Hello,

We build small assembly and packing cells and sell them through dealers, who set them up on site. We now want our own four-axis SCARA robot arm for pick and place and light assembly: 3 kg payload, 400 mm reach, 150 mm vertical stroke. We expect to sell about 600 a year.

The tool should reach any point between 160 and 400 mm from the shoulder axis, up to 120° to either side of straight ahead. With 1 kg on the tool, both arm joints should run at 600°/s. The vertical axis should run at 1 m/s while the tool turns at 2,000°/s. A load of 0.01 kg m² about the tool axis should reach that turning speed in 0.1 s. We press parts home with 100 N anywhere in this area, and a taught point must repeat within ±0.03 mm.

The arm bolts to our frames with four M8 on a 106 mm square, on a riser or at the frame's edge. The fixed base may take 150 mm in width and 260 mm in depth, sockets included. Nothing may stand higher than 500 mm. One person lifts it into place, so 13 kg is the limit.

Our cabinet has four 200 V servo drives and a 24 V supply, and connects by a 17-pole M28 and a 19-pole M24 plug. Our grippers clamp on a 16 mm round spigot with a 10 mm hose through it. Near the tool they need a 15-pin D-sub, two 6 mm and two 4 mm air lines. Cells stand indoors and dry; IP20 will do.

If power fails, the load must not drop. After a year switched off, the arm must still know its position. A fitter must be able to free the vertical axis by hand, and to see that the arm is live.

We are machine builders with a small fitting shop. Any mould we pay for must open in two halves without slides, and assembly is by hand tools.

Regards

# The design

**What the loads ask of the joints**

The worst case for the shoulder is the arm stretched out with 3 kg. Payload and shaft, 3.3 kg at 0.4 m, give 0.53 kg m². I allow 4.7 kg for the outer arm at about 0.3 m, which adds 0.42, and the inner arm adds about 0.04. That makes 1.0 kg m². Pressing with 100 N at full reach tilts the shoulder with 40 N m.

Repeatability decides the reducers. One arc minute of backlash at 400 mm is 0.12 mm, four times the allowance, so a planetary gearbox is out. I take strain wave units with their own crossed roller bearings, size 20 at the shoulder and size 17 at the elbow. At 50:1 a 6,000 rpm motor gives 720°/s; at 100:1 it would give 360°/s and miss the target.

The shoulder is rated by its reducer at 25 N m, with 56 N m peak. That peak takes 1.0 kg m² to 600°/s in 10.5 / 56 = 0.19 s, before the motor's own inertia. The 400 W motor needs 56 / 50 = 1.1 N m for it plus the reducer's losses, well below its peak of 3.8. The elbow has a 200 W motor behind 16 N m rated and 34 N m peak.

**Two reducers in a 48 mm arm**

I split the reach into 225 and 175 mm. With the elbow at its limit of 141° the tool comes in to 142 mm.

The shoulder motor hangs in the pedestal. Its reducer enters the inner arm from below and seats under the top wall. The elbow's reducer is the same arrangement turned over: it enters from above and seats on the bottom wall. Both units, 33.5 and 32.5 mm long, thus fit within the arm's 48 mm depth.

The arm is a 6063 extrusion, 108 mm wide with 8 mm top and bottom walls. The top is faced in the set-up that cuts the elbow's seat, and the arm lies on that face while the shoulder's seat is cut. Both seat floors are held to 0.025 mm, which keeps the two axes parallel.

The base, the cable tower and the outer arm's frame are sand castings in A356, milled where they mate. At 600 a year a pattern is enough. The frame is an open tray with posts and needs no cores.

**Lift and roll on one shaft**

A carriage with its own screw beside a turning spindle would need 150 mm of free travel inside the hood, besides the carriage's own height. I use a ball screw spline instead: one hollow 16 mm shaft, with a screw nut that lifts it and a spline nut that turns it. Its end is the gripper's spigot, and its 11 mm bore passes the hose. The price is in control: turning the spline nut alone makes the shaft spiral, so the lift motor must follow the roll.

The lift has a 100 W motor and a belt from 34 to 40 teeth. With a lead of 16 mm, 0.32 N m × 40/34 × 2π / 0.016 m is 148 N, and I rate it at 130 N after losses. At 1 m/s with 2,000°/s of roll, the screw nut turns at 3,750 + 333 rpm and the motor at 4,800 rpm, so both run together.

The roll needs 0.01 × 34.9 / 0.1 = 3.5 N m. It speeds up and brakes in every short move, so I want to hold that near the motor's rated 0.32 N m, which asks for about 11:1. From 16 teeth in one stage that is 176 teeth, a pulley 168 mm across in a hood 123 mm wide. So I use two stages of 54 to 16 over a layshaft, 11.4:1 in all, for 3.2 N m rated after losses and 7.5 N m peak. At that peak the output belt pulls 7.5 / 0.0258 = 291 N. The table value I have for it is 299 N, so the drive must limit the current.

Both small motors stand about 70 mm from the elbow axis, not out at the shaft. Their steel plates are slotted for belt tension.

**Thirteen lines past two joints**

Cables through the joints would need hollow reducers, with each motor moved aside behind another belt. I lead them over the arm. A conduit straight from a column 126 mm behind the shoulder would have to span 351 mm with the arm ahead, but only 189 mm at 123°. So the tower bends forward and puts one swivel over the shoulder axis. The other stands over the elbow axis at the same height, 321 mm. The conduit between them keeps its shape and only swivels.

The harness is free to twist over 780 mm. The two joints turn it by 264° at most, or 338° a metre, so I specify torsion-rated cable. The 17 power contacts are just enough: twelve motor phases, four 24 V lines and earth.

The tower costs some freedom. With the shoulder beyond 95°, the controller lets the elbow fold the same way to 115° only. The far corner of the work area, 160 mm out at 120°, needs 69° and 135°, so it stays open.

**Stops, brake and memory**

Two pegs under the arm meet a padded steel block on the connector box at ±124°. Two M8 clamp the block in a slot, so in a crash it slips by up to 16° instead of stopping the arm dead. The stretched arm carries ½ × 1.0 × 12.6² = 79 J at full speed. The motor's rotor and the wave generator, about 0.16 kg m² at the joint, add 13 J. The block must take these 92 J itself, while the motor may still push with 56 N m. It slips at 420 to 730 N m, takes at least (420 − 56) × 0.279 = 102 J and ends short of the tower. Stops at ±133° would leave it 7° and 44 J. The pegs also push the block outward, which would bend a narrow rail of S235 beside so long a slot. So the block is of C45, and its inner rail reaches over the pedestal's band. Its slip is to be tested. At 730 N m one peg sees 730 / 0.058 = 12.6 kN, and peg, thread and arm wall have yet to be worked out for that.

The elbow's own stops take set-up speed only, so full speed is missed there. Their pegs and buffers have to be worked out for the outer arm with 3 kg and the motor's rotor. The lift's buffer rings have the same limit, and must be sized for its full 1.3 m/s.

A 0.32 N m brake on the lift motor holds about 148 N at the shaft, against 32 N of load. A button on the arm's top panel releases it while 24 V is present; beside it sits an amber lamp. All four motors have multi-turn absolute encoders. A 2.4 Ah cell at 0.2 mA lasts 12,000 h, and it is changed with the cabinet on, which then feeds the encoders.

**Covers, assembly and service**

The plastic covers are ABS and PC-ABS mouldings, all from two-plate moulds; the hood's two side holes are drilled afterwards. Building goes upward: base, disc, shoulder reducer and motor, inner arm, elbow, frame. The spline nut, roll drive and screw nut follow, and then the shaft enters from below. The shaft centres the screw nut in a seat with 0.4 mm of play before its flange is tightened.

For service the arm is set straight, six screws come out, and the hood lifts off past the conduit with the cables still in place.

**Check against the brief**

The model that follows still lacks what I say must change, here and at the stops of elbow and lift, and this holds up its release.

- Payload, reach and stroke: met, 3 kg, 400 and 150 mm. The stroke ends 31 mm below the foot, so over a flat table at most 119 mm is usable.
- Work area: met, 142 to 400 mm, with the shoulder at ±123°.
- Joint speeds: met by gearing, 720°/s for both arm joints, and lift and roll run together as asked. Settling is to be tested, and with heavier loads the controller lowers speed.
- Turning a load: met, 3.5 of 7.5 N m.
- Pressing 100 N: to be tested. The lift gives 130 N. At 40 N m the worst of the disc's eight M4 screws sees about 230 N. The reducers' moment ratings are to be confirmed with the supplier.
- Repeatability: to be tested.
- Mounting and room: met, M8 on 106 mm; base 128 mm wide and 228 mm deep; 441 mm high with the shaft at its upper stop. That leaves the 10 mm hose 59 mm to turn aside in, so its bend radius has to be checked.
- Mass: met, 11.2 kg budgeted. My sum by link is nearer 11.7 kg, to be weighed.
- Plugs, spigot, hose and user lines: met, with a 17-pole M28 and a 19-pole M24 on the base, a 16 mm shaft end bored 11 mm for the 10 mm hose, and a 15-pin D-sub, two 6 mm and two 4 mm air unions on the arm.
- IP20: to be tested with the finger probe.
- Load held without power: missed as drawn. The brake holds the screw nut, but the load still puts 0.08 N m on the unbraked roll axis, which only belt and motor drag resist. The layshaft must get a small spring-applied brake, as the air tubes leave no room for one over the roll motor; its fit in the 17 mm between carrier and lift belt has to be worked out.
- Position memory: met with a fresh cell, about 16 months by its capacity; one that has already served for months should be changed before a long shutdown.
- Hand release and live lamp: the lamp is met, the release missed. The button works only while the cabinet's 24 V is on; without it the brake cannot be released, and a hand caught under the tool stays caught. The brake must get a spring-return hand lever, reached from outside the hood; its room has to be worked out.
- Moulds: met, all open in two halves. The hood's flanks lean in from the rim, and the slot in its tail widens toward the rim by 1° a side.
- Hand tools: met. The clinch nuts, the battery cover's standoffs, the earth stud and the staked flanges need a bench press, so the sheet-metal and pulley makers press them in before delivery.

Other weak spots: the output belt has almost no reserve at peak. The nut flange sizes need checking against the supplier's drawing. After a crash the stop block must be set back, its pad renewed and the reducer inspected.

design.py (build123d, millimetres) builds the pieces and their assembly, and ends with product, the parts list, where each made piece names the folder of its shop programs. Part 1 of 4:

FILE: design.py
"""Four-axis SCARA robot, 3 kg, 400 mm reach, 150 mm stroke."""
import functools
import math

from build123d import *


# Axes. Each link is drawn about its own joint axis, x along the link, z from the table.
INNER_ARM, OUTER_ARM = 225, 175
J1_POSE, J2_POSE = -67, 99  # from straight ahead
J1_RANGE, J2_RANGE, J4_RANGE = 123, 141, 360
# The controller keeps the folded outer arm off the tower: with J1 beyond the first angle, J2 folds the same way to the second at most.
# That leaves 10 mm. Behind the connector box it also keeps the shaft above the cabinet's plugs.
KEEP_OUT = (95, 115)
# The stroke ends 31 below the foot, to reach down beside a riser or a table's edge. Over a flat table the controller's floor limit ends it.
STROKE, LIFT_LEFT, OVERRUN = 150, 23, 2  # whole travel, what is left of it upward, and the way on to each buffer
REDUCTION, LEAD = 50, 16

# Threads and screws. All but those of covers and boards go in with medium threadlocker; earth lugs have contact washers instead.
PITCH = {3: 0.5, 4: 0.7, 5: 0.8, 6: 1.0, 8: 1.25}
CLEAR = {3: 3.4, 4: 4.5, 5: 5.5, 8: 9}
COUNTERBORE = {3: 6, 4: 7.5}
CAP_HEAD = {3: (5.5, 3, 2.5), 4: (7, 4, 3), 5: (8.5, 5, 4), 6: (10, 6, 5), 8: (13, 8, 6)}  # ISO 4762: across, high, key
LOW_HEAD = (13, 5, 5)  # DIN 7984 M8
BUTTON_HEAD = {3: (5.7, 1.65, 2), 4: (7.6, 2.2, 2.5)}  # ISO 7380
LEAD_IN, PILOT_PLAY, DRIVE_PLAY = 0.4, 0.04, 0.01  # the last on the pilots that centre a wave generator
SHEET, BEND_R = 2, 2
PLATE, WASHER = 4, 0.8
CLINCH_D = 4.2  # hole for a self-clinching nut or standoff M3
BOARD, BOARD_R = 1.6, 4
ON_AXIS = [(0, 0)]

# Base
FOOT, FOOT_FRONT, FOOT_H, FOOT_R, FOOT_EDGE = 128, -49, 8.4, 7, 1.2
FOOT_PATTERN, FOOT_SEAT, FOOT_SEAT_D = 106, 6.5, 17  # four M8 with ISO 7089 washers
FOOT_HOLES = [(i * FOOT_PATTERN / 2, FOOT_FRONT + FOOT / 2 + j * FOOT_PATTERN / 2) for i in (-1, 1) for j in (-1, 1)]
FOOT_DOWELS, FOOT_DOWEL_D = [(s * 56, 45) for s in (-1, 1)], 6  # H7, for a round and a diamond pin in the table
RELIEF_W, RELIEF_H = 95, 1
PEDESTAL_D, BAND_D, BAND_Z, BASE_TOP = 98, 102, 110, 125
BASE_WALL, BASE_FLOOR, BASE_MOUTH, BASE_HATCH = 5, 7, 80, 82
BOX_W, BOX_REAR, BOX_TOP, BOX_LID = 88, 156, 121, 10
BOX_OPENING = (68, 10, 108)  # wide, from, to
REAR_SCREWS = [(x, z) for x in (-39, 39) for z in (18, 100)]
DISC_THREAD, TOWER_THREAD, REAR_THREAD = 9, 12, 8.2  # depths
MOUTH_END, HATCH_END = BAND_Z - 6, BASE_FLOOR + 4  # where the two bores run out
SADDLE_AT, SADDLE_SCREW_SEAT = (20, 82), (8, 3.5)  # the harness tie on the floor; its screw is sunk from below: across, height
# The earth bar stands upright on two ears of the box's wall, just inside the opening
EARTH_BAR, EARTH_BAR_X, EARTH_BAR_Y, EARTH_BAR_Z, EARTH_BAR_SPAN = (8, 60), 28, BOX_REAR - 27, 71, 50  # square and long; place; screws
EARTH_WAYS, EARTH_PITCH, EAR, EAR_SEAT_W = 7, 6, (4.5, 12, 10), 10  # an ear: its reach beyond the screw, high, thick
EARTH_SCREWS = [(-EARTH_BAR_X, EARTH_BAR_Z + s * EARTH_BAR_SPAN / 2) for s in (-1, 1)]  # seen from behind
CAST_STOCK, CAST_DRAFT = 2, math.tan(math.radians(1.2))

# Shoulder disc
DISC_D, DISC_TOP, DISC_BOSS_D, DISC_PILOT = 99, 132, 76, 3
DISC_SCREWS, DISC_SCREW_SEAT = (8, 88, 22.5), 127.5  # count, circle, first angle
J1_MOTOR_FACE, MOTOR_THREAD = BASE_TOP - DISC_PILOT, 11
REGISTER = 3  # depth of the lips that centre the reducers

# Inner arm
ARM_BOTTOM, ARM_TOP, ARM_CREASE = 134, 182, 158
ARM_W, ARM_TOP_W, ARM_R = 108, 100, 3
ARM_FROM, ARM_TO = -48, INNER_ARM + 45
ARM_FLANGE, ARM_WEB, ARM_SEAT, ARM_WAY_IN, ARM_END_THREAD = 8, 4, 2.5, 1.5, 7  # ARM_WAY_IN: play round a reducer
ARM_END_SCREWS = [(s * y, z) for s in (-1, 1) for y, z in ((45.5, 177.5), (49, 139))]
END_COVER_T, END_PANEL_T, END_PANEL_TOP, END_PANEL_WIDTHS, END_PANEL_BLEND, SHELL = 4, 4, 167, (84, 74), 1.2, 2
CAP_L, CAP_W, CAP_CORNER, CAP_H, CAP_WALL, CAP_SCREWS = 96, 91, 14, 8, 1.8, (4, 101, 45)
CAP_LEDGE = (87, 98, 5)  # along both sides of the crown, from screw to screw: long, wide, high

# Hat-type strain wave units: flange, spline, length, wave generator, screw rings
SIZE_20 = dict(flange=90, spline=70, length=33.5, wave=49, outer=(12, 84, 0), inner=(16, 62, 11.25), seals=((54, 1), (72, 1.5)))
SIZE_17 = dict(flange=80, spline=60, length=32.5, wave=41.5, outer=(12, 74, 0), inner=(16, 54, 11.25), seals=((46, 1), (64, 1.5)))
J1_SEAT = ARM_TOP - ARM_FLANGE + ARM_SEAT
J2_SEAT = ARM_BOTTOM + ARM_FLANGE - ARM_SEAT
J1_SPLINE = J1_SEAT - SIZE_20["length"]
J2_SPLINE = J2_SEAT + SIZE_17["length"]
SPLINE_GRIP = 10  # clamped by the screws of a circular spline

# AC servo motors: square, spigot, screws, shaft, flange thickness, rotor
FRAME_60 = dict(square=60, spigot=(50, 3), screws=(4, 70, 45), screw=4, shaft=(14, 30), flange=6.5, rotor=30, encoder=(54, 18))
FRAME_40 = dict(square=40, spigot=(30, 2.5), screws=(2, 46, 45), screw=4, shaft=(8, 25), flange=5, rotor=19, encoder=(38, 14))
J1_MOTOR_L, J2_MOTOR_L, SMALL_MOTOR_L = 92, 72, 67.5
SPIGOT_SEAL, SPIGOT_SEAL_STEP = (50, 1.5), (54, 1.15)  # O-ring round a large motor's spigot, and its room: across, deep
SHAFT_FLAT = 0.5  # D-cut on the small motors
MOTOR_KEY = (5, 12, 3)  # DIN 6885 A: wide, long, depth in the shaft

# Hard stops, a little beyond the controller's limits: two M8 pegs of class 10.9 at the shoulder, and an M6 of 12.9 at the elbow
J1_PEG_R, J1_STOP = 58, 124
J1_PEG_HOLES = (-9, 9, -31, 31, -44, 44)  # the first two hold the pegs; one moved outward takes 22 or 35 degrees off its side, to fence a cell
# The shoulder's pegs meet a steel block on the box. Two M8 at 20 N m clamp it, and in a crash it slips in their slot at 420 to 730 N m.
# Against the motor's 56 N m that takes 102 J at least, and ends short of the tower. At full speed with 3 kg 92 J reach it
STOP_BLOCK, STOP_RECESS, STOP_PAD = (50.5, 81, 12), (17, 5), (14, 11, 2)  # radii and height; wide and floor; long, high and thick
STOP_SCREWS, STOP_SLIP, STOP_WASHER = (67, 10), 16, (16, 8.4, 1.6)  # radius and angle from the rear; degrees to each side
J2_STOP_R, J2_STOP_ANGLE, J2_PEG_SEAT = 49, 156, (10.5, 1)  # the peg's head is sunk: across, deep
J2_STOPS = [(INNER_ARM + J2_STOP_R * math.cos(math.radians(J2_STOP_ANGLE)), s * J2_STOP_R * math.sin(math.radians(J2_STOP_ANGLE)))
            for s in (-1, 1)]

# Mastering. With J1 or J2 at its angle here, a gauge pin goes through the inner arm into the base or into the frame, all reamed H7.
# J3 is then zeroed with the shaft's end on a gauge block, and J4 with its flat square to the line of the foot's dowels
MASTER_ANGLES, MASTER_D, MASTER_DEPTH, J1_MASTER, J2_MASTER_R = (123, 130), 5, 7, (73.5, 41.5), 56

# Tower and conduit
TOWER_Y, TOWER_W, TOWER_DEPTH, TOWER_BEVEL, TOWER_WALL = 126, 44, 40, 11, 4
TOWER_KNEE, TOWER_BEND_R, TOWER_BEND, TOWER_NECK = 218.5, 68, 78, 57.5
TOWER_FOOT = (80, 54, 7)
TOWER_SCREWS = [(x, TOWER_Y + y) for x in (-31, 31) for y in (-17, 17)]
TOWER_SEAT_D, TOWER_SEAT = 14, BOX_TOP + 6  # spot faces for the screws
HEAD_W, HEAD_BOTTOM, HEAD_CHIN, HEAD_TOP, HEAD_MOUTH, HEAD_BLEND = 47, 273, 298, 315, 33, 1.5
TOWER_PLATE_W, TOWER_PLATE_CORNER, DECK = 56, 3.5, 321  # both swivels stand at the height DECK
TOWER_PLATE_SCREWS, TOWER_PLATE_SEAT, HEAD_THREAD = (4, 50, 45), DECK - 3.5, 6.5
SWIVEL_THREAD, SWIVEL_PITCH, SWIVEL_FLANGE, HARNESS_BORE = 32, 1.5, 3, 27
ELBOW_KNEE, ELBOW_ANGLE, ELBOW_D, ELBOW_FLATS, BARREL_D, SLEEVE_D, SLEEVE_FROM, SLEEVE_TO = 15, 45, 35.5, 34, 39, 41, 16, 42
CONDUIT_D, CONDUIT_ROOT, CONDUIT_BORE, CONDUIT_RIBS = 34.5, 31, 29, 30  # NW 29

# Hood. A row: x, half width at the rim, then (half width, z) of lower crease, upper crease, shoulder and crest.
HOOD_Z, HOOD_WALL = 187.5, 2.5
HOOD_ROWS = [
    (8, 61.5, (59, 262), (51, 294), (48.5, 328), (31, 332.5)),
    (55, 59.5, (57, 258), (54, 270.5), (50.5, 321), (31, 326.5)),
    (105, 54.5, (52.4, 248), (51.5, 252), (48, 306), (30, 310)),
    (150, 47.5, (45.8, 236), (45.6, 238), (42.5, 286.5), (28, 290)),
    (185, 41, (39.6, 226), (39.5, 228), (37.5, 267.5), (25, 270.5)),
    (216, 34.5, (33.5, 216), (33.4, 218), (32, 248), (22, 250.5)),
]
HOOD_TAIL = [(HOOD_Z, 61.5, -58, 50), (262, 59, -55, 48), (294, 51, -45, 37), (305, 44, -40, 31), (311, 33, -32, 21)]  # z, half width, rear, corner
HOOD_NOSE = [(180, 213.2, 35), (212, 211.8, 34), (234, 208, 33.5), (262, 198.5, 33.2), (300, 178, 33), (340, 150, 32.5)]  # z, front, half width
HOOD_RIDGE = [(224, 208, 28.5), (244, 207.2, 28), (263, 202.5, 27.5), (288, 191, 26.5), (314, 174, 25.5)]  # z, front, half width
RIDGE_TOP = [(92, 314), (204, 284)]
NOSE_CROWN = 150  # radius of the nose in plan
NECK_D, NECK_STEP, NECK_TOP = 39, 302, 313
WELL_W, WELL_TO, WINDOW_W, WINDOW_FROM, HOOD_BLOCK = 57, 113, 48, -21.2, (62, -30.5)
# The window runs on down the tail as a slot, so that the hood lifts off past the conduit. A cover on the panel's leg fills it
TAIL_SLOT_W, TAIL_SLOT_DRAFTS, TAIL_GAP = WINDOW_W + 1, (1, 3), 0.3  # it widens downward and inward, in degrees
TAIL_LAP, TAIL_LAP_T = (22, 31, 204, 294), 1.5  # the cover's lips under the hood: from and to across, from and to in height
TAIL_SCREWS, TAIL_WELL_D = [(0, 222), (0, 270)], 7.5

# Spline cover
SPLINE_COVER_SCREWS = [(x, s * y) for s in (-1, 1) for x, y in ((108, 27), (155, 31))]
SPLINE_COVER_FROM, SPLINE_RING_D, SPLINE_RING_Z = 100, 37, 157

# Shaft and collars
SHAFT_D, SHAFT_BORE, SHAFT_L, SHAFT_Z = 16, 11, 320, 96
HELIX_FROM, HELIX_TURNS, TOOL_FLAT = 44, 18, (7.5, 16, 1)  # flat: from, to, deep
COLLAR_D, COLLAR_H, COLLAR_SLIT, COLLAR_SCREW, COLLAR_SEAT = 30, 8.5, 1.2, 11.7, 3
LOWER_COLLAR, UPPER_COLLAR, COLLAR_TURN = 122.5, 407, 263
SNAP_WIRE, SNAP_RECESS = 1.6, (17.8, 2.1)  # DIN 7993 A 16, shut in by a recess of the upper collar: across, deep
SNAP_Z = UPPER_COLLAR + COLLAR_H - SNAP_RECESS[1] + SNAP_WIRE / 2
LOWER_BUFFER = LOWER_COLLAR + COLLAR_H + LIFT_LEFT + OVERRUN  # the faces that the collars meet
UPPER_BUFFER = UPPER_COLLAR - (STROKE - LIFT_LEFT) - OVERRUN
BUFFER_D, THRUST_WASHER = 28, (30, 1.5)

# Outer-arm frame
FRAME_Z, FRAME_FLOOR, FRAME_RIM, FRAME_WALL, FRAME_GAP = 188, 192.5, 214, 4.5, 2
J2_BOSS_D, J2_RECESS_D, J2_BORE, J2_PAD_D, J2_PAD_Z = 72, 60.4, 44, 82, 196
J2_PILOT_D, J2_PILOT_DEPTH = 61, 5  # seat of the motor flange
J2_FLANGE_D, J2_FLANGE_T, J2_FLANGE_PILOT, J2_FLANGE_SCREWS = 82, 6, 4, (4, 74, 0)
J2_MOTOR_FACE = J2_PAD_Z + J2_FLANGE_T
NOSE_PAD_D, NOSE_PAD_Z, NOSE_FROM, FRAME_NOSE, TAIL_TO = 60, 199, 166, 204, -41.5
POST_D, PEG_PAD_D, STOP_TRACK_D = 11, 20, 104
POST_THREAD, BRACKET_THREAD, FLANGE_THREAD, COVER_THREAD, DOWEL_DEPTH = 10, 12.5, 7.2, 6, 9  # depths
LIFT_POSTS, LIFT_PLATE_Z = [(36, 43), (97, 40)], 261
ENCODER_RELIEF, PULLEY_RELIEF = (42, 191), (58, 191.5)  # under the lift motor and round the layshaft's pulley: across, floor
ROLL_POSTS, ROLL_PLATE_Z = [(38, -41), (94, -42)], 216
BOARD_POSTS, BOARD_Y, EARTH_POST, BOARD_Z = [(-22, -43.5), (22, -43.5)], -42.5, (-24, 44), 217
BRACKET_Z, BRACKET_T, BRACKET_FROM, BRACKET_TAPPED = 226, 14, 128.5, 9.5
BRACKET_SCREWS = [(x, s * 33.5) for s in (-1, 1) for x in (141, 161)]
BRACKET_DOWELS = [(151, s * 33.5) for s in (-1, 1)]
DOWEL_SEAT = 3.98  # H7, for a pin of 4 m6
DOWEL_SLOT = [(BRACKET_DOWELS[1][0], BRACKET_DOWELS[1][1] + s * 0.5) for s in (-1, 1)]
SLOT = 4  # travel for tensioning a belt

# Nuts of the ball screw spline, size 1616 of the compact series
NUT_D, NUT_SPIGOT, NUT_RING_D, NUT_FLANGE_D, NUT_FLANGE_T, NUT_RING_H = 32, 30, 42, 54, 4, 18
NUT_FLANGE_SCREWS, NUT_SCREWS = (6, 48, 0), (6, 25, 0)
SPLINE_NUT_Z, SPLINE_NUT_L, SCREW_NUT_Z, SCREW_NUT_L = 162, 46.5, 218, 38
NUT_FLOAT = 0.4  # play of the screw nut's ring in the bracket: the shaft centres it, and its flange is tightened then

# Belts: pitch, teeth of the small and the large pulley, teeth of the belt, width, lower edge
LIFT_BELT = dict(pitch=3, small=34, large=40, teeth=108, width=10, z=267)
FIRST_BELT = dict(pitch=3, small=16, large=54, teeth=71, width=10, z=195.5)
SECOND_BELT = dict(pitch=3, small=16, large=54, teeth=78, width=15, z=208.5)
PITCH_LINE, BELT_BACK = {3: 0.38}, {3: 1.2}  # by pitch: above the pulley's tips
# The grooves of 3GT pulleys, by pitch: depth, radius of the root, radius of the flank and its centre's offset, radius of the tip
GROOVE = {3: (1.14, 0.85, 1.52, 0.61, 0.25)}
LIFT_MOTOR_Y, LAY_Y, ROLL_MOTOR_Y = 19, -6, -25


def pitch_radius(belt, wheel):
    return belt[wheel] * belt["pitch"] / (2 * math.pi)


def tip_radius(belt, wheel):
    return pitch_radius(belt, wheel) - PITCH_LINE[belt["pitch"]]


def small_centre(belt, large, y):
    """Where the small pulley stands, at y, for the belt's stock length."""
    step = pitch_radius(belt, "large") - pitch_radius(belt, "small")
    free = (belt["teeth"] - (belt["small"] + belt["large"]) / 2) * belt["pitch"]
    span = (free + math.sqrt(free**2 - 8 * step**2)) / 4
    return (round(large[0] - math.sqrt(span**2 - (y - large[1]) ** 2), 2), y)


QUILL = (OUTER_ARM, 0)
LIFT_MOTOR = small_centre(LIFT_BELT, QUILL, LIFT_MOTOR_Y)
LAYSHAFT = small_centre(SECOND_BELT, QUILL, LAY_Y)
ROLL_MOTOR = small_centre(FIRST_BELT, LAYSHAFT, ROLL_MOTOR_Y)

# Pulleys, layshaft and brake
SPLINE_PULLEY_H, SPLINE_PULLEY_WEB, SPLINE_PULLEY_POCKET, NUT_PILOT = 17, 5.5, 38, 1.5
NUT_PULLEY_H, NUT_PULLEY_TEETH, NUT_PULLEY_HUB, PULLEY_BORE = 23, 12, 32.6, 17
NUT_PULLEY_RECESS = (31.4, 15)  # for the buffer: across, floor
LAY_PULLEY_H, LAY_PULLEY_POCKET, LAY_PULLEY_RIM = 14, (36, 2.5), (20, 2)  # the rim on top carries the output belt: across, high
FLANGE_T, FLANGE_PLAY, STAKE = 1, 0.1, 0.5  # the flanges under the belts are staked on
LIFT_FLANGE, FIRST_FLANGE, SECOND_FLANGE = (42, 34.5), (55, 46), (55, 46)  # outside, bore
LAY_D, LAY_HEAD, LAY_L, PINION_L, BOND = 8, (16, 2), 55, 27.5, 0.02  # BOND: play for retaining compound
BELT_FLANGE, SPACER_DS, OUTER_SPACER_D = (19, 1, 4), (11, 16), 18.9
LAY_THREAD, KEEPER_THREAD = 9, 9.5
BEARING_D, BEARING_W, BEARING_GAP = 19, 6, 10  # 698
CARRIER_W, CARRIER_SPAN, CARRIER_T, CARRIER_LIP, CARRIER_TOWER_L, CARRIER_KEEPER = 26, 67, 4, 2, 34, 12.7
CARRIER_H = CARRIER_LIP + 2 * BEARING_W + BEARING_GAP
CARRIER_POSTS = [(LAYSHAFT[0], LAYSHAFT[1] + s * CARRIER_SPAN / 2) for s in (-1, 1)]
BRAKE_SCREWS, BRAKE_SPACER, BRAKE_FLANGE, BRAKE_D, BRAKE_H = (3, 44, -10), 17, 4.5, 36, 14
BRAKE_HUB_D, BRAKE_HUB_H, BRAKE_HUB_ROUND, BRAKE_SQUARE, BRAKE_HUB_Z = 18, 12.5, 6.5, 12, LIFT_PLATE_Z + 18

# User panel
PANEL_W, PANEL_LEG_W, PANEL_FOOT_W, PANEL_TONGUE_W = 55, 36, 30, 30
PANEL_FOOT_Z, PANEL_FOOT_X, PANEL_LEG_X, PANEL_KNEE, PANEL_REAR = 200, -53.5, -43.5, 279, -22.5
PANEL_BROW, PANEL_SLOPE, PANEL_TONGUE_Z, PANEL_END = 61, 20, 297, 155
PANEL_FOOT_SCREWS = [(-49, s * 9) for s in (-1, 1)]
PANEL_POST = (135, 0)
PANEL_TAB = (-18, -8, 308, 28.5)  # from, to, lower edge, outer face
TIE_Z, TIE_W, TIE_T = 255, 3.6, 1  # cable ties
WING, WING_SLOT = (34.5, 14), (23, 5)  # on the leg, for the ties: reach and height; place and height of the slot
HOOD_SCREWS, HOOD_NECK_SCREWS, HOOD_SIDE_SCREW = [(51.5, s * 22.5) for s in (-1, 1)], [(149.5, s * 9) for s in (-1, 1)], (-13.5, 314)
LAMP_AT, LAMP_THREAD, BUTTON_AT, BUTTON_THREAD = (38, -11.5), 16, (39, 12), 12
DSUB_AT, DSUB_CUTOUT, DSUB_PITCH = 11.5, (28, 11.2), 33.3  # DA-15, along the slope
FITTING_ROWS, FITTING_Y, FITTING_THREAD, FITTING_PITCH = (27.5, 42.5), 9, {6: 10, 4: 8}, 0.75
PORT_ANGLE = 125  # under the panel the fittings' ports point outward and back
BULKHEAD_PLAY = 0.3  # in the hole of each part that a nut holds

# Rear plate, seen from behind
REAR_PLATE, REAR_T = (88, 4, 118), 3  # wide, from, to
SOCKETS, SOCKET_THREADS = [(-16.5, 30), (16.5, 25.5)], (28, 24)  # power, encoders
REAR_DSUB, EARTH_STUD = (-14, 59), (-28.5, 47.5)
REAR_FITTINGS = {6: [(11.5, 48), (26.5, 48)], 4: [(27, 61), (13, 61)]}
DOOR_Y, DOOR, DOOR_WINDOW, DOOR_SCREWS = 89, (70, 43), (56, 37), [(-31.5, 0), (31.5, 0)]
CELL_Y, CELL_D, CELL_L = 9.3, 14.3, 50.3
BATTERY_BOARD, BATTERY_BOARD_Y, BATTERY_BOARD_HOLES, BOARD_SPACER = (54, 18), -8.7, [(-23, 0), (23, 0)], 6

# Boards, with the middle of each plug
BATTERY_BOARD_PLUGS = {"cell": (12, -4), "encoders": (-13, 4)}
BRAKE_BOARD, BRAKE_BOARD_HOLES = (52, 20), [(x, y - BOARD_Y) for x, y in BOARD_POSTS]
BRAKE_BOARD_PLUGS = {"harness": (-10, -5), "lamp": (3, -5), "brake": (12, -5), "button": (12, 5)}


# Features that the pieces share


def circle_of(pattern, centre=(0, 0)):
    """Places of a ring of holes: (count, diameter of the ring, first angle)."""
    count, diameter, first = pattern
    angles = [math.radians(first + 360 * k / count) for k in range(count)]
    return [(centre[0] + diameter / 2 * math.cos(a), centre[1] + diameter / 2 * math.sin(a)) for a in angles]


def swung(spot, angle):
    """A place turned about the origin."""
    return tuple(Vector(*spot).rotate(Axis.Z, angle))[:2]


def both_sides(half):
    """A closed outline from its half at +y."""
    return [*half, *[(x, -y) for x, y in reversed(half) if y]]


def outline(points, radius=0):
    """A polygon with its corners rounded; a third number gives a corner its own radius."""
    corners = [Vector(p[0], p[1]) for p in points]
    turn = sum(a.cross(b).Z for a, b in zip(corners, corners[1:] + corners[:1]))
    with BuildSketch(mode=Mode.PRIVATE) as sketch:
        Polygon(*(corners if turn > 0 else corners[::-1]), align=None)
        for point, corner in zip(points, corners):
            if r := (point[2] if len(point) > 2 else radius):
                fillet(sketch.vertices().sort_by_distance(corner)[0], r)
    return sketch.sketch.face()


def oblong(x0, x1, y0, y1, radius=0):
    return outline([(x0, y0), (x1, y0), (x1, y1), (x0, y1)], radius)


def octagon(width, corner, radius=0):
    a, b = width / 2, width / 2 - corner
    return outline(both_sides([(a, b), (b, a), (-b, a), (-a, b)]), radius)


def hexagon(flats):
    return outline(circle_of((6, flats / math.cos(math.radians(30)), 0)))


def disc(diameter, at=(0, 0)):
    return Face(Wire.make_circle(diameter / 2, Plane(origin=at)))


def slot(a, b, width):
    """An oblong with round ends about the points a and b."""
    with BuildSketch(mode=Mode.PRIVATE) as sketch:
        SlotCenterPoint(((a[0] + b[0]) / 2, (a[1] + b[1]) / 2), b, width)
    return sketch.sketch.face()


def arc_slot(radius, first, last, width):
    """A slot round the origin between two angles, counted from +y."""
    with BuildSketch(mode=Mode.PRIVATE) as sketch:
        SlotArc(Edge.make_circle(radius, start_angle=90 + first, end_angle=90 + last), width)
    return sketch.sketch.face()


def prism(faces, start, end, mode=Mode.ADD, plane=Plane.XY):
    faces = faces if isinstance(faces, list) else [faces]
    extrude([plane.offset(start) * face for face in faces], amount=end - start, dir=plane.z_dir, mode=mode)


def tapered(sections, mode=Mode.ADD, plane=Plane.XY, ruled=True):
    """A loft through (face, height) pairs."""
    loft([plane.offset(z) * face for face, z in sections], ruled=ruled, mode=mode)


def rounds(spots, diameter, start, end, mode=Mode.ADD, plane=Plane.XY):
    prism([disc(diameter, spot) for spot in spots], start, end, mode, plane)


def holes(spots, diameter, start, end, plane=Plane.XY):
    rounds(spots, diameter, start, end, Mode.SUBTRACT, plane)


def pilot_depth(size, depth):
    """How deep a blind thread is drilled."""
    return depth + math.copysign(2.5 * PITCH[size], depth)


def tapped(spots, size, mouth, depth, plane=Plane.XY):
    """Blind threads; depth is signed."""
    holes(spots, size, mouth, mouth + depth, plane)
    holes(spots, size - PITCH[size], mouth, mouth + pilot_depth(size, depth), plane)


def turned(profile, mode=Mode.ADD, at=(0, 0)):
    """A solid of revolution from (radius, z) points."""
    revolve(Pos(*at) * (Plane.XZ * outline(profile)), Axis((*at, 0), (0, 0, 1)), mode=mode)


def seat(at, diameter, mouth, floor):
    """A bore with a lead-in chamfer."""
    r, down = diameter / 2, math.copysign(LEAD_IN, floor - mouth)
    turned([(0, mouth), (r + LEAD_IN, mouth), (r, mouth + down), (r, floor), (0, floor)], Mode.SUBTRACT, at)


SIDE = Plane(origin=(0, 0, 0), x_dir=(1, 0, 0), z_dir=(0, -1, 0))  # x and z, seen from -y
REAR = Plane(origin=(0, 0, 0), x_dir=(-1, 0, 0), z_dir=(0, 1, 0))  # seen from +y


# Outer bodies. With a wall they give the room inside.


def drafted_span(half, low, high, lean=CAST_DRAFT):
    """An outline across the parting at x = 0, from low to high there, that narrows to both sides."""
    fall = half * lean
    return [(0, low), (half, low + fall), (half, high - fall), (0, high), (-half, high - fall), (-half, low + fall)]


@functools.cache
def base_body():
    r, band = PEDESTAL_D / 2, BAND_D / 2
    with BuildPart() as body:
        # Foot, drafted from the parting, with a blend round the pedestal
        plan = drafted_span(FOOT / 2, FOOT_FRONT - 0.7, FOOT_FRONT + FOOT + 0.7)
        plan = outline([(x, y, FOOT_R if x else 0) for x, y in plan])
        prism(plan, 0, FOOT_H)
        edge = FOOT / 2 + 1
        prism(outline([(0, -1), (edge, -1), (edge, FOOT_H - edge * CAST_DRAFT), (0, FOOT_H)]), -BOX_REAR, BOX_REAR, Mode.INTERSECT, SIDE)
        fillet([e for e in body.faces().sort_by(Axis.Z)[-1].edges() if e.center().X > 1], FOOT_EDGE)
        mirror(about=Plane.YZ)
        turned([(0, 0), (r + 5, 0), (r + 5, FOOT_H - 2), (r, FOOT_H - 0.6, 3), (r, FOOT_H + 4), (0, FOOT_H + 4)])
        prism(plan, 0, 2 * FOOT_H, Mode.INTERSECT)
        # Pedestal with its band
        turned([(0, 0), (r, 0), (r, BAND_Z - 7, 12), (band, BAND_Z, 4), (band, BASE_TOP, 2), (0, BASE_TOP)])
        # Connector box
        prism(oblong(-BOX_W / 2, BOX_W / 2, 0, BOX_TOP), 0, BOX_REAR, plane=REAR)
    return body.part


@functools.cache
def base_room():
    r, wide, (opening, low, high) = PEDESTAL_D / 2 - BASE_WALL, BOX_W / 2 - BASE_WALL, BOX_OPENING
    with BuildPart() as room:
        hatch, mouth = BASE_HATCH / 2 - CAST_STOCK, BASE_MOUTH / 2 - CAST_STOCK
        turned([(0, -20), (hatch, -20), (hatch, BASE_FLOOR), (r, HATCH_END, 4), (r, BAND_Z - 8, 4), (mouth, BAND_Z + 1),
                (mouth, BASE_TOP + 20), (0, BASE_TOP + 20)])
        prism(oblong(-wide + 2, wide - 2, BASE_FLOOR, BOX_TOP - BOX_LID, 4), 0, BOX_REAR - BOX_LID, plane=REAR)
        prism(oblong(-opening / 2, opening / 2, low, high, 6), BOX_REAR - BOX_LID - 1, BOX_REAR + 20, plane=REAR)
        reach, tall, thick = EAR
        prism([oblong(-wide - 2, x + reach, z - tall / 2, z + tall / 2, 3) for x, z in EARTH_SCREWS], EARTH_BAR_Y - thick,
              EARTH_BAR_Y + CAST_STOCK, Mode.SUBTRACT, REAR)
    return room.part


@functools.cache
def tower_body(wall=0, stock=0):
    """The gooseneck. stock lengthens both ends."""
    w, d, bevel = TOWER_W / 2 - wall, TOWER_DEPTH / 2 - wall, TOWER_BEVEL - 0.6 * wall
    lean = 0 if wall else CAST_DRAFT
    half = [(w - bevel, -d + (w - bevel) * lean), (w, -d + bevel), (w, d - w * lean, 5 - wall / 2)]
    section = outline([(0, -d)] * (not wall) + half + [(0, d)] * (not wall) + [(-p[0], *p[1:]) for p in reversed(half)])
    pivot = Axis((0, TOWER_Y - TOWER_BEND_R, TOWER_KNEE), (1, 0, 0))
    knee = Pos(0, TOWER_Y, TOWER_KNEE) * section
    h = HEAD_W / 2 - wall
    top = HEAD_TOP - 2 * wall if wall else HEAD_TOP + stock
    with BuildPart() as head:
        plan = drafted_span(h, -h, h + 2, lean) if not wall else [(-h, -h), (h, -h), (h, h + 2), (-h, h + 2)]
        prism(outline([(x, y, 4 if x else 0) for x, y in plan]), HEAD_BOTTOM - 1, top)
        if not wall:  # blend under the plate
            flare = [(0, HEAD_TOP - 3), (0.4, HEAD_TOP - 1.3), (HEAD_BLEND, HEAD_TOP)] + [(HEAD_BLEND, top)] * bool(stock)
            tapered([(outline([(x, y, 4 + out if x else 0) for x, y in drafted_span(h + out, -h - out, h + 2 + out)]), z) for out, z in flare])
        low = HEAD_BOTTOM + 1.5 * wall
        chin = outline([(-2 * h, HEAD_CHIN + 2), (-2 * h, low - 9), (h + 3, low - 9), (h + 3, low - 1.5), (h - 8, low),
                        (-h + 9, low + 12, 20), (-h - 1, HEAD_CHIN + 2)])
        for side in (-1, 1):
            tapered([(chin, 0), (Pos(0, 1.5 * h * lean) * chin, side * (h + 1))], Mode.SUBTRACT, Plane.YZ)
            prism(outline([(side * (h - 12), low - 1.5), (side * (h + 2), low - 1.5), (side * (h + 2), low + 11.5)]), -2 * h, 2 * h,
                  Mode.SUBTRACT, SIDE)
    with BuildPart() as body:
        extrude(knee, amount=TOWER_KNEE - BOX_TOP + stock, dir=(0, 0, -1))
        revolve(knee, pivot, TOWER_BEND)
        extrude(knee.rotate(pivot, TOWER_BEND), amount=TOWER_NECK, dir=Vector(0, 0, 1).rotate(Axis.X, TOWER_BEND))
        prism(oblong(-TOWER_W, TOWER_W, -TOWER_W, TOWER_Y), top, top + 20, Mode.SUBTRACT)
        add(head.part)
        if wall:
            r = HEAD_MOUTH / 2  # flared for the harness
            turned([(0, top - 3), (r + 2.7, top - 3), (r + 2.7, top), (r, top + 4), (r, HEAD_TOP + stock), (0, HEAD_TOP + stock)])
    return body.part


def arm_section(inset=0, radius=ARM_R):
    low, high = ARM_W / 2 - inset, ARM_TOP_W / 2 - inset
    half = [(low, ARM_BOTTOM + inset, radius), (low, ARM_CREASE, 40), (high, ARM_TOP - inset, radius)]
    return half + [(-y, z, r) for y, z, r in reversed(half)]


def arm_hollow():
    low, high = ARM_W / 2 - ARM_WEB, ARM_TOP_W / 2 - ARM_WEB + 1
    half = [(low, ARM_BOTTOM + ARM_FLANGE, 5), (low, ARM_CREASE, 36), (high, ARM_TOP - ARM_FLANGE, 5)]
    return half + [(-y, z, r) for y, z, r in reversed(half)]


@functools.cache
def end_cover_body(wall=0):
    """Lies on the arm's end at z = 0; y is the height above the table."""
    def panel(inset):
        low, high = ARM_BOTTOM + 1.5 + inset / 4 + wall * 0.75, END_PANEL_TOP + 2 - inset
        wide, narrow = (width / 2 - inset for width in END_PANEL_WIDTHS)
        return outline([(-wide, low), (wide, low), (narrow, high), (-narrow, high)], 5 - inset / 2)

    with BuildPart() as body:
        tapered([(outline(arm_section(wall, ARM_R + 1 - wall)), 0),
                 (outline(arm_section(wall + 0.3, ARM_R + 1 - wall)), END_COVER_T - wall)])
        if not wall:
            fillet(body.faces().sort_by(Axis.Z)[-1].edges(), 1.2)
        tapered([(panel(wall / 2), END_COVER_T - wall), (panel(wall / 2 + 3), END_COVER_T + END_PANEL_T - wall)])
        if not wall:
            fillet(body.faces().sort_by(Axis.Z)[-1].edges(), 1.5)
            root = body.faces().filter_by(Plane.XY).sort_by(Axis.Z)[1].inner_wires()[0]
            fillet(root.edges(), END_PANEL_BLEND)
    return body.part


@functools.cache
def cap_body(wall=0):
    def plan(long, wide, corner, inset, radius):
        a, b, corner = long / 2 - wall - inset, wide / 2 - wall - inset, corner - 0.6 * wall
        return outline(both_sides([(a, b - corner), (a - corner, b), (corner - a, b), (-a, b - corner)]), radius - wall)

    long, wide, high = CAP_LEDGE
    with BuildPart() as body:
        tapered([(plan(CAP_L, CAP_W, CAP_CORNER, 0, 6), 0), (plan(CAP_L, CAP_W, CAP_CORNER, 0.3, 6), CAP_H - wall)])
        fillet(body.faces().sort_by(Axis.Z)[-1].edges(), 2.8 - wall)
        tapered([(plan(long, wide, CAP_CORNER - 3, 0, 3), 0), (plan(long, wide, CAP_CORNER - 3, 0.2, 3), high - 0.9 * wall)])
        for near, far in zip(circle_of(CAP_SCREWS), circle_of((4, 2 * CAP_W, 45))):  # notches for the screws
            low = -1 if wall else SHELL
            tapered([(slot(near, far, 7 + 2 * wall), low), (slot(near, far, 8.5 + 2 * wall), CAP_H + 1)], Mode.SUBTRACT)
    return body.part


def crowned(rear, front, half, radius, flare=0):
    """A plan with a convex front, wider by flare at its rear."""
    side = front - NOSE_CROWN + math.sqrt(NOSE_CROWN**2 - half**2)
    with BuildSketch(mode=Mode.PRIVATE) as sketch:
        with BuildLine():
            ThreePointArc((side, -half), (front, 0), (side, half))
            Polyline((side, half), (rear, half + flare), (rear, -half - flare), (side, -half))
        make_face()
        fillet(sketch.vertices().group_by(Axis.X)[-1], radius)
    return sketch.sketch.face()


def hood_section(row, wall):
    x, rim, lower, upper, shoulder, crest = row
    drop = wall * math.hypot(1, x / 330)  # the roof falls toward the nose
    half = [(rim - wall, HOOD_Z, 0), (lower[0] - wall, lower[1], 0), (upper[0] - wall, upper[1], 0),
            (shoulder[0] - wall, shoulder[1] - drop, 4.5 - wall), (crest[0], crest[1] - drop, 0)]
    return outline(half + [(-y, z, r) for y, z, r in reversed(half)]), x


def panel_line(x):
    """Height of the panel's top face."""
    return DECK - max(x - PANEL_BROW, 0) * math.tan(math.radians(PANEL_SLOPE))


@functools.cache
def hood_tail(wall):
    """The round tail, and the block under the swivel."""
    joint, ear = HOOD_ROWS[0][0], HOOD_TAIL[2][0]

    def tail(row, front=joint, narrow=0):
        z, half, rear, radius = row
        lean = math.radians(70) * max(z - ear, 0) / (HOOD_TAIL[-1][0] - ear)  # the wall lies down toward the top
        inset = wall * math.cos(lean)
        corner, half = (rear + inset, half - inset, radius - inset), half - inset
        tip = [(front, s * (half - narrow)) for s in (1, -1) if narrow]
        return outline([corner, (joint, half), *tip, (joint, -half), (corner[0], -half, corner[2])]), z - wall * math.sin(lean)

    with BuildPart() as body:
        tapered([tail(row) for row in HOOD_TAIL[:3]])
        tapered([tail(row, joint + 18, 8) for row in HOOD_TAIL[2:]])
        half, rear = HOOD_BLOCK[0] / 2 - wall, HOOD_BLOCK[1] + wall
        tapered([(oblong(rear - 3, joint + 22, -half - 0.3, half + 0.3, 9 - wall), 300),
                 (oblong(rear + 1, joint + 22, -half + 0.1, half - 0.1, 7 - wall), DECK + HOOD_WALL - wall)])
    return body.part


@functools.cache
def hood_body(wall=0):
    joint, ear = HOOD_ROWS[0][0], HOOD_TAIL[2][0]
    with BuildPart() as body:
        # Flanks and roof, with the two creases that run out toward the nose
        tapered([hood_section(row, wall) for row in HOOD_ROWS], plane=Plane.YZ, ruled=False)
        tapered([(crowned(0, front - wall, half - wall, 7 - wall, 110), z) for z, front, half in HOOD_NOSE], Mode.INTERSECT, ruled=False)
        prism(outline([(joint, ear), (joint + 22 + wall, 336), (joint - 1, 336), (joint - 1, ear)]), -70, 70, Mode.SUBTRACT, SIDE)
        add(hood_tail(wall))
        add(hood_ridge(wall))
        # Neck, and the pad for two screws behind it
        r = NECK_D / 2 - wall
        turned([(0, 266), (r + 6.3, 266), (r + 2.2, NECK_STEP - wall), (r + 0.2, NECK_STEP + 0.6 - wall), (r - 0.1, NECK_TOP),
                (0, NECK_TOP)], at=QUILL)
        half = PANEL_TONGUE_W / 2 + 3.2 - wall
        tapered([(oblong(140, 168, -half - 0.3, half + 0.3, 1), 288),
                 (oblong(141, 167, -half, half, 1), PANEL_TONGUE_Z + HOOD_WALL - wall)])
        # Well for the panel
        floor, half, front = HOOD_WALL - wall, WELL_W / 2 + wall, WELL_TO + wall
        with BuildPart(mode=Mode.SUBTRACT):
            prism(outline([(-40, DECK + floor), (PANEL_BROW + floor / 6, DECK + floor), (front + 2, panel_line(front + 2) + 1.07 * floor),
                           (front + 2, 340), (-40, 340)]), -40, 40, plane=SIDE)
            tapered([(oblong(-50, front, -half, half, 4 + wall), 300), (oblong(-50, front + 1.5, -half - 1.5, half + 1.5, 4 + wall), 341)],
                    Mode.INTERSECT)
    return body.part


@functools.cache
def hood_ridge(wall):
    """The raised middle of the nose."""
    with BuildPart() as ridge:
        tapered([(crowned(RIDGE_TOP[0][0] + 2, front - wall, half - wall, 5 - wall), z) for z, front, half in HOOD_RIDGE], ruled=False)
        prism(outline([*[(x, z - 1.04 * wall) for x, z in RIDGE_TOP], (RIDGE_TOP[-1][0], 320), (RIDGE_TOP[0][0], 320)]), -40, 40,
              Mode.SUBTRACT, SIDE)
        if not wall:
            roof = ridge.faces().sort_by(Axis.Z)[-1]
            fillet([e for e in roof.edges() if e.center().X > RIDGE_TOP[0][0] + 5], 2)
    return ridge.part


@functools.cache
def spline_cover_body(wall=0):
    def plan(rear, front, half, corner, radius=3):
        rear, front, half = rear + wall, front - wall, half - wall
        return outline(both_sides([(front, half - corner), (front - 1.4 * corner, half), (rear, half)]), radius - wall / 2)

    r = SPLINE_RING_D / 2 - wall * 0.9
    with BuildPart() as body:
        tapered([(plan(SPLINE_COVER_FROM + 1, 190, 30, 3), FRAME_Z - 4.5 + wall), (plan(SPLINE_COVER_FROM + 0.5, 190, 30.5, 3), FRAME_Z)])
        tapered([(plan(127, 188, 22.5, 3), 176 + wall), (plan(121, 188, 26, 3), FRAME_Z)])
        tapered([(plan(150, 194.5, 29, 6, 1.5), 173 + wall), (plan(148.5, 200.5, 33, 8, 1.5), FRAME_Z)])
        turned([(0, SPLINE_RING_Z), (r, SPLINE_RING_Z), (r + 0.3, 168.5 + wall), (r + 1.6, 168.5 + wall), (r + 3.2, 173 + wall / 2),
                (r + 3.6, 184), (0, 184)], at=QUILL)
        if not wall:  # flange for the screws
            flange = [(166, 35), (146, 35), (128, 31), (SPLINE_COVER_FROM, 31)]
            prism(outline(both_sides(flange), 2.5), FRAME_Z - SHELL, FRAME_Z)
        for x, y in SPLINE_COVER_SCREWS:  # a flute for each screw
            ends, top = ((x, y), (x, y + math.copysign(10, y))), FRAME_Z + 1 if wall else FRAME_Z - SHELL
            tapered([(slot(*ends, 7.4 + 2 * wall), 172), (slot(*ends, 6.6 + 2 * wall), top)], Mode.SUBTRACT)
    return body.part


# Base, tower and shoulder

STOP_SCREW_SPOTS = [swung((0, STOP_SCREWS[0]), s * STOP_SCREWS[1]) for s in (-1, 1)]
BASE_MASTER, FRAME_MASTER = swung(J1_MASTER, MASTER_ANGLES[0] - 90), swung((-J2_MASTER_R, 0), -MASTER_ANGLES[1])
EAR_SEAT = [(x, z + s * EAR[1] / 2) for (x, z), s in zip(EARTH_SCREWS, (-1, 1))]  # faced across both ears, and left bare


def make_base():
    with BuildPart() as base:
        add(base_body())
        add(base_room(), mode=Mode.SUBTRACT)
        # Underside: two pads, the bolt and dowel holes, and the hatch for the motor
        prism(oblong(-RELIEF_W / 2, RELIEF_W / 2, -PEDESTAL_D, BOX_REAR + 1), 0, RELIEF_H, Mode.SUBTRACT)
        holes(FOOT_HOLES, CLEAR[8], 0, FOOT_H)
        holes(FOOT_HOLES, FOOT_SEAT_D, FOOT_SEAT, FOOT_H)
        holes(FOOT_DOWELS, FOOT_DOWEL_D, 0, FOOT_H)
        holes(ON_AXIS, BASE_HATCH, 0, HATCH_END)
        # Top: seat of the disc, stop block, mastering hole and tower
        seat((0, 0), BASE_MOUTH, BASE_TOP, MOUTH_END)
        tapped(circle_of(DISC_SCREWS), 4, BASE_TOP, -DISC_THREAD)
        holes(STOP_SCREW_SPOTS, 8, BOX_TOP, BOX_TOP - BOX_LID)
        holes([BASE_MASTER], MASTER_D, BOX_TOP, BOX_TOP - MASTER_DEPTH)
        tapped(TOWER_SCREWS, 4, BOX_TOP, -TOWER_THREAD)
        seat((0, TOWER_Y), HARNESS_BORE, BOX_TOP, BOX_TOP - BOX_LID - 1)
        # Box: harness tie, earth bar and rear plate
        holes([SADDLE_AT], CLEAR[4], RELIEF_H, BASE_FLOOR)
        holes([SADDLE_AT], SADDLE_SCREW_SEAT[0], RELIEF_H, SADDLE_SCREW_SEAT[1])
        prism(slot(*EAR_SEAT, EAR_SEAT_W), EARTH_BAR_Y, EARTH_BAR_Y + CAST_STOCK, Mode.SUBTRACT, REAR)
        holes(EARTH_SCREWS, 4, EARTH_BAR_Y, EARTH_BAR_Y - EAR[2], REAR)
        tapped(REAR_SCREWS, 4, BOX_REAR, -REAR_THREAD, REAR)
    return base.part


def stop_face(side):
    """The plane of the stop block's end at +x or -x: y is up, and z points at the peg that comes to it."""
    angle = side * (J1_STOP + J1_PEG_HOLES[1] - 180)
    return Plane(origin=(*swung((-side * (LOW_HEAD[0] / 2 + STOP_PAD[2]), 0), angle), 0), x_dir=swung((0, side), angle),
                 z_dir=swung((side, 0), angle))


def stop_block_plan():
    """A ring's sector, as wide as the box."""
    inner, outer, _ = STOP_BLOCK
    with BuildPart(mode=Mode.PRIVATE) as blank:
        prism((disc(2 * outer) - disc(2 * inner) & oblong(-BOX_W / 2, BOX_W / 2, 0, outer + 1)).face(), 0, 1)
        for side in (-1, 1):
            split(bisect_by=stop_face(side), keep=Keep.BOTTOM)
        fillet(blank.edges().filter_by(Axis.Z), 1)
    return blank.faces().sort_by(Axis.Z)[0]


def stop_block_ways():
    """The recess for the screws' heads, and the slot that they share."""
    radius, angle = STOP_SCREWS
    return (arc_slot(radius, -angle - STOP_SLIP, angle + STOP_SLIP, STOP_RECESS[0]),
            [arc_slot(radius, -angle - STOP_SLIP, angle + STOP_SLIP, CLEAR[8])])


def make_stop_block():
    recess, slots = stop_block_ways()
    with BuildPart() as block:
        prism(stop_block_plan(), 0, STOP_BLOCK[2])
        prism(recess, STOP_RECESS[1], STOP_BLOCK[2], Mode.SUBTRACT)
        prism(slots, 0, STOP_RECESS[1], Mode.SUBTRACT)
        holes(ON_AXIS, BAND_D + 4, 0, BASE_TOP - BOX_TOP + 1)  # the inner rail reaches over the pedestal's band
    return block.part

def make_shoulder_disc():
    """Carries the reducer above and the motor below; z = 0 lies on the pedestal."""
    rim, boss, pilot, c = DISC_D / 2, DISC_BOSS_D / 2, (BASE_MOUTH - PILOT_PLAY) / 2, LEAD_IN
    bore, register = FRAME_60["spigot"][0] / 2, SIZE_20["spline"] / 2
    shelf, face = DISC_TOP - BASE_TOP, J1_SPLINE - BASE_TOP
    seal, step = SPIGOT_SEAL_STEP[0] / 2, SPIGOT_SEAL_STEP[1] - DISC_PILOT
    with BuildPart() as shoulder_disc:
        turned([(seal, step), (seal, -DISC_PILOT), (pilot - c, -DISC_PILOT), (pilot, c - DISC_PILOT), (pilot, 0), (rim - c, 0), (rim, c),
                (rim, shelf - c), (rim - c, shelf), (boss, shelf),
                (boss, face + REGISTER), (register + c, face + REGISTER), (register, face + REGISTER - c), (register, face), (bore, face),
                (bore, step + c), (bore + c, step)])
        holes(circle_of(DISC_SCREWS), CLEAR[4], 0, shelf)
        holes(circle_of(DISC_SCREWS), COUNTERBORE[4], DISC_SCREW_SEAT - BASE_TOP, shelf)
        holes(circle_of(SIZE_20["inner"]), CLEAR[3], -DISC_PILOT, face)
        holes(circle_of(SIZE_20["inner"]), COUNTERBORE[3], -DISC_PILOT, face - SPLINE_GRIP)
        tapped(circle_of(FRAME_60["screws"]), 4, -DISC_PILOT, MOTOR_THREAD)
    return shoulder_disc.part


def tower_foot(stock=0):
    wide, deep, thick = TOWER_FOOT
    plan = drafted_span(wide / 2, TOWER_Y - deep / 2, TOWER_Y + deep / 2)
    with BuildPart() as foot:
        prism(outline([(x, y, 5 if x else 0) for x, y in plan]), BOX_TOP - stock - 1, BOX_TOP + thick + 1)
        span = drafted_span(wide / 2 + 1, BOX_TOP - stock - 0.8, BOX_TOP + thick + 0.9)
        prism(outline(span), 0, BOX_REAR + 10, Mode.INTERSECT, REAR)
    return foot.part


def make_tower():
    with BuildPart() as tower:
        add([tower_body(), tower_foot()])
        add(tower_body(TOWER_WALL, 20), mode=Mode.SUBTRACT)
        prism(oblong(-TOWER_Y, TOWER_Y, 0, 2 * TOWER_Y), BOX_TOP, BOX_TOP - 5, Mode.SUBTRACT)
        holes(TOWER_SCREWS, CLEAR[4], BOX_TOP, BOX_TOP + 10)
        holes(TOWER_SCREWS, TOWER_SEAT_D, TOWER_SEAT, TOWER_SEAT + 5)
        tapped(circle_of(TOWER_PLATE_SCREWS), 3, HEAD_TOP, -HEAD_THREAD)
    return tower.part


def tower_plate_plan():
    return octagon(TOWER_PLATE_W, TOWER_PLATE_CORNER, 1.5)


def make_tower_plate():
    thick = DECK - HEAD_TOP
    with BuildPart() as plate:
        prism(tower_plate_plan(), 0, thick)
        holes(ON_AXIS, SWIVEL_THREAD, 0, thick)  # M32 x 1.5 for the conduit's swivel
        holes(circle_of(TOWER_PLATE_SCREWS), CLEAR[3], 0, thick)
        holes(circle_of(TOWER_PLATE_SCREWS), COUNTERBORE[3], TOWER_PLATE_SEAT - HEAD_TOP, thick)
    return plate.part


def dsub_screws(at):
    return [(at[0] + s * DSUB_PITCH / 2, at[1]) for s in (-1, 1)]


def centred(size, at=(0, 0), radius=2):
    return oblong(at[0] - size[0] / 2, at[0] + size[0] / 2, at[1] - size[1] / 2, at[1] + size[1] / 2, radius)


def shifted(spots, x, y):
    return [(a + x, b + y) for a, b in spots]


def make_rear_plate():
    wide, low, high = REAR_PLATE
    with BuildPart() as plate:
        prism(oblong(-wide / 2, wide / 2, low, high, 4), 0, REAR_T)
        prism([centred(DOOR_WINDOW, (0, DOOR_Y)), centred(DSUB_CUTOUT, REAR_DSUB)], 0, REAR_T, Mode.SUBTRACT)
        holes(REAR_SCREWS, CLEAR[4], 0, REAR_T)
        for spot, size in zip(SOCKETS, SOCKET_THREADS):
            holes([spot], size + BULKHEAD_PLAY, 0, REAR_T)
        holes([EARTH_STUD], 4, 0, REAR_T)
        holes(shifted(DOOR_SCREWS, 0, DOOR_Y), 3, 0, REAR_T)
        holes(dsub_screws(REAR_DSUB), 3 + BULKHEAD_PLAY, 0, REAR_T)
        for tube, spots in REAR_FITTINGS.items():
            holes(spots, FITTING_THREAD[tube] + BULKHEAD_PLAY, 0, REAR_T)
    return plate.part


def make_battery_cover():
    with BuildPart() as cover:
        prism(centred(DOOR, radius=4), 0, SHEET)
        holes(DOOR_SCREWS, CLEAR[3], 0, SHEET)
        holes(shifted(BATTERY_BOARD_HOLES, 0, BATTERY_BOARD_Y), CLINCH_D, 0, SHEET)
    return cover.part


def bare_board(size, spots):
    with BuildPart() as board:
        prism(centred(size, radius=BOARD_R), 0, BOARD)
        holes(spots, 3.2, 0, BOARD)
    return board.part


def make_battery_board():
    return bare_board(BATTERY_BOARD, BATTERY_BOARD_HOLES)


def make_brake_board():
    return bare_board(BRAKE_BOARD, BRAKE_BOARD_HOLES)


# Inner arm

ELBOW = (INNER_ARM, 0)
J1_PEG_SPOTS = [swung((J1_PEG_R, 0), angle) for angle in J1_PEG_HOLES]
ARM_MASTERS = [J1_MASTER, (INNER_ARM - J2_MASTER_R, 0)]


def make_inner_arm():
    """Top and bottom are faced, and the floors of both seats are parallel to the top: J1 and J2 are parallel within 0.05 in 100."""
    with BuildPart() as arm:
        prism(outline(arm_section()), ARM_FROM, ARM_TO, plane=Plane.YZ)
        prism(outline(arm_hollow()), ARM_FROM, ARM_TO, Mode.SUBTRACT, Plane.YZ)
        # The shoulder's reducer enters from below and seats under the top wall
        holes(ON_AXIS, SIZE_20["flange"] + ARM_WAY_IN, ARM_BOTTOM, J1_SEAT - ARM_SEAT)
        seat((0, 0), SIZE_20["flange"], J1_SEAT - ARM_SEAT, J1_SEAT)
        holes(circle_of(SIZE_20["outer"]), CLEAR[3], J1_SEAT, ARM_TOP)
        # The elbow's reducer enters from above and seats on the bottom wall
        holes([ELBOW], SIZE_17["flange"] + ARM_WAY_IN, ARM_TOP, J2_SEAT + ARM_SEAT)
        seat(ELBOW, SIZE_17["flange"], J2_SEAT + ARM_SEAT, J2_SEAT)
        holes(circle_of(SIZE_17["outer"], ELBOW), CLEAR[3], ARM_BOTTOM, J2_SEAT)
        # Caps, stops, mastering holes and end covers
        holes(circle_of(CAP_SCREWS), 3, ARM_TOP, ARM_TOP - ARM_FLANGE)
        holes(circle_of(CAP_SCREWS, ELBOW), 3, ARM_BOTTOM, ARM_BOTTOM + ARM_FLANGE)
        holes(J2_STOPS, 6, ARM_TOP, ARM_TOP - ARM_FLANGE)
        holes(J1_PEG_SPOTS, 8, ARM_BOTTOM, ARM_BOTTOM + ARM_FLANGE)
        holes(ARM_MASTERS, MASTER_D, ARM_BOTTOM, ARM_TOP)
        tapped(ARM_END_SCREWS, 3, ARM_FROM, ARM_END_THREAD, Plane.YZ)
        tapped(ARM_END_SCREWS, 3, ARM_TO, -ARM_END_THREAD, Plane.YZ)
    return arm.part


def end_cover_seat(spot):
    with BuildPart(mode=Mode.PRIVATE) as pin:
        turned([(0, 0), (1.7, 0), (1.75, SHELL), (3, SHELL), (3.1, END_COVER_T + 1), (0, END_COVER_T + 1)], at=spot)
    return pin.part


def make_end_cover():
    seats = [end_cover_seat(spot) for spot in ARM_END_SCREWS]
    with BuildPart() as cover:
        add(end_cover_body())
        add(end_cover_body(SHELL), mode=Mode.SUBTRACT)
        for spot in ARM_END_SCREWS:  # a boss and a sunk seat for each screw
            turned([(0, 0), (4.2, 0), (4.4, SHELL + 0.3), (0, SHELL + 0.3)], at=spot)
        add(end_cover_body(), mode=Mode.INTERSECT)
        add(seats, mode=Mode.SUBTRACT)
    return cover.part


def make_joint_cap():
    """Hides a reducer's ring of screws: on top at the shoulder, underneath at the elbow."""
    with BuildPart() as cap:
        add(cap_body())
        add(cap_body(CAP_WALL), mode=Mode.SUBTRACT)
        holes(circle_of(CAP_SCREWS), CLEAR[3], 0, SHELL)
    return cap.part


# Outer arm


def frame_plan(inset):
    """The hood's rim, set in."""
    _, half, rear, radius = HOOD_TAIL[0]
    nose, corner = FRAME_NOSE + CAST_STOCK + HOOD_WALL + FRAME_GAP - inset, (rear + radius, half - radius)
    flank = [(corner[0], half - inset), *[(row[0], row[1] - 1.02 * inset) for row in HOOD_ROWS[1:-1]],
             (nose, HOOD_ROWS[-1][1] + 1.3 - 0.8 * inset)]
    with BuildSketch(mode=Mode.PRIVATE) as sketch:
        with BuildLine():
            for s in (1, -1):
                RadiusArc((rear + inset, s * corner[1]), (corner[0], s * (half - inset)), s * (radius - inset))
                Spline([(x, s * y) for x, y in flank], tangents=[(1, 0), (1, -0.21 * s)])
            Line((rear + inset, corner[1]), (rear + inset, -corner[1]))
            Line(flank[-1], (nose, -flank[-1][1]))
        make_face()
    return sketch.sketch.face()


FRAME_POSTS = [*[(p, LIFT_PLATE_Z) for p in LIFT_POSTS], *[(p, ROLL_PLATE_Z) for p in ROLL_POSTS],
               *[(p, BOARD_Z) for p in [*BOARD_POSTS, EARTH_POST]], *[(p, BRACKET_Z) for p in CARRIER_POSTS]]
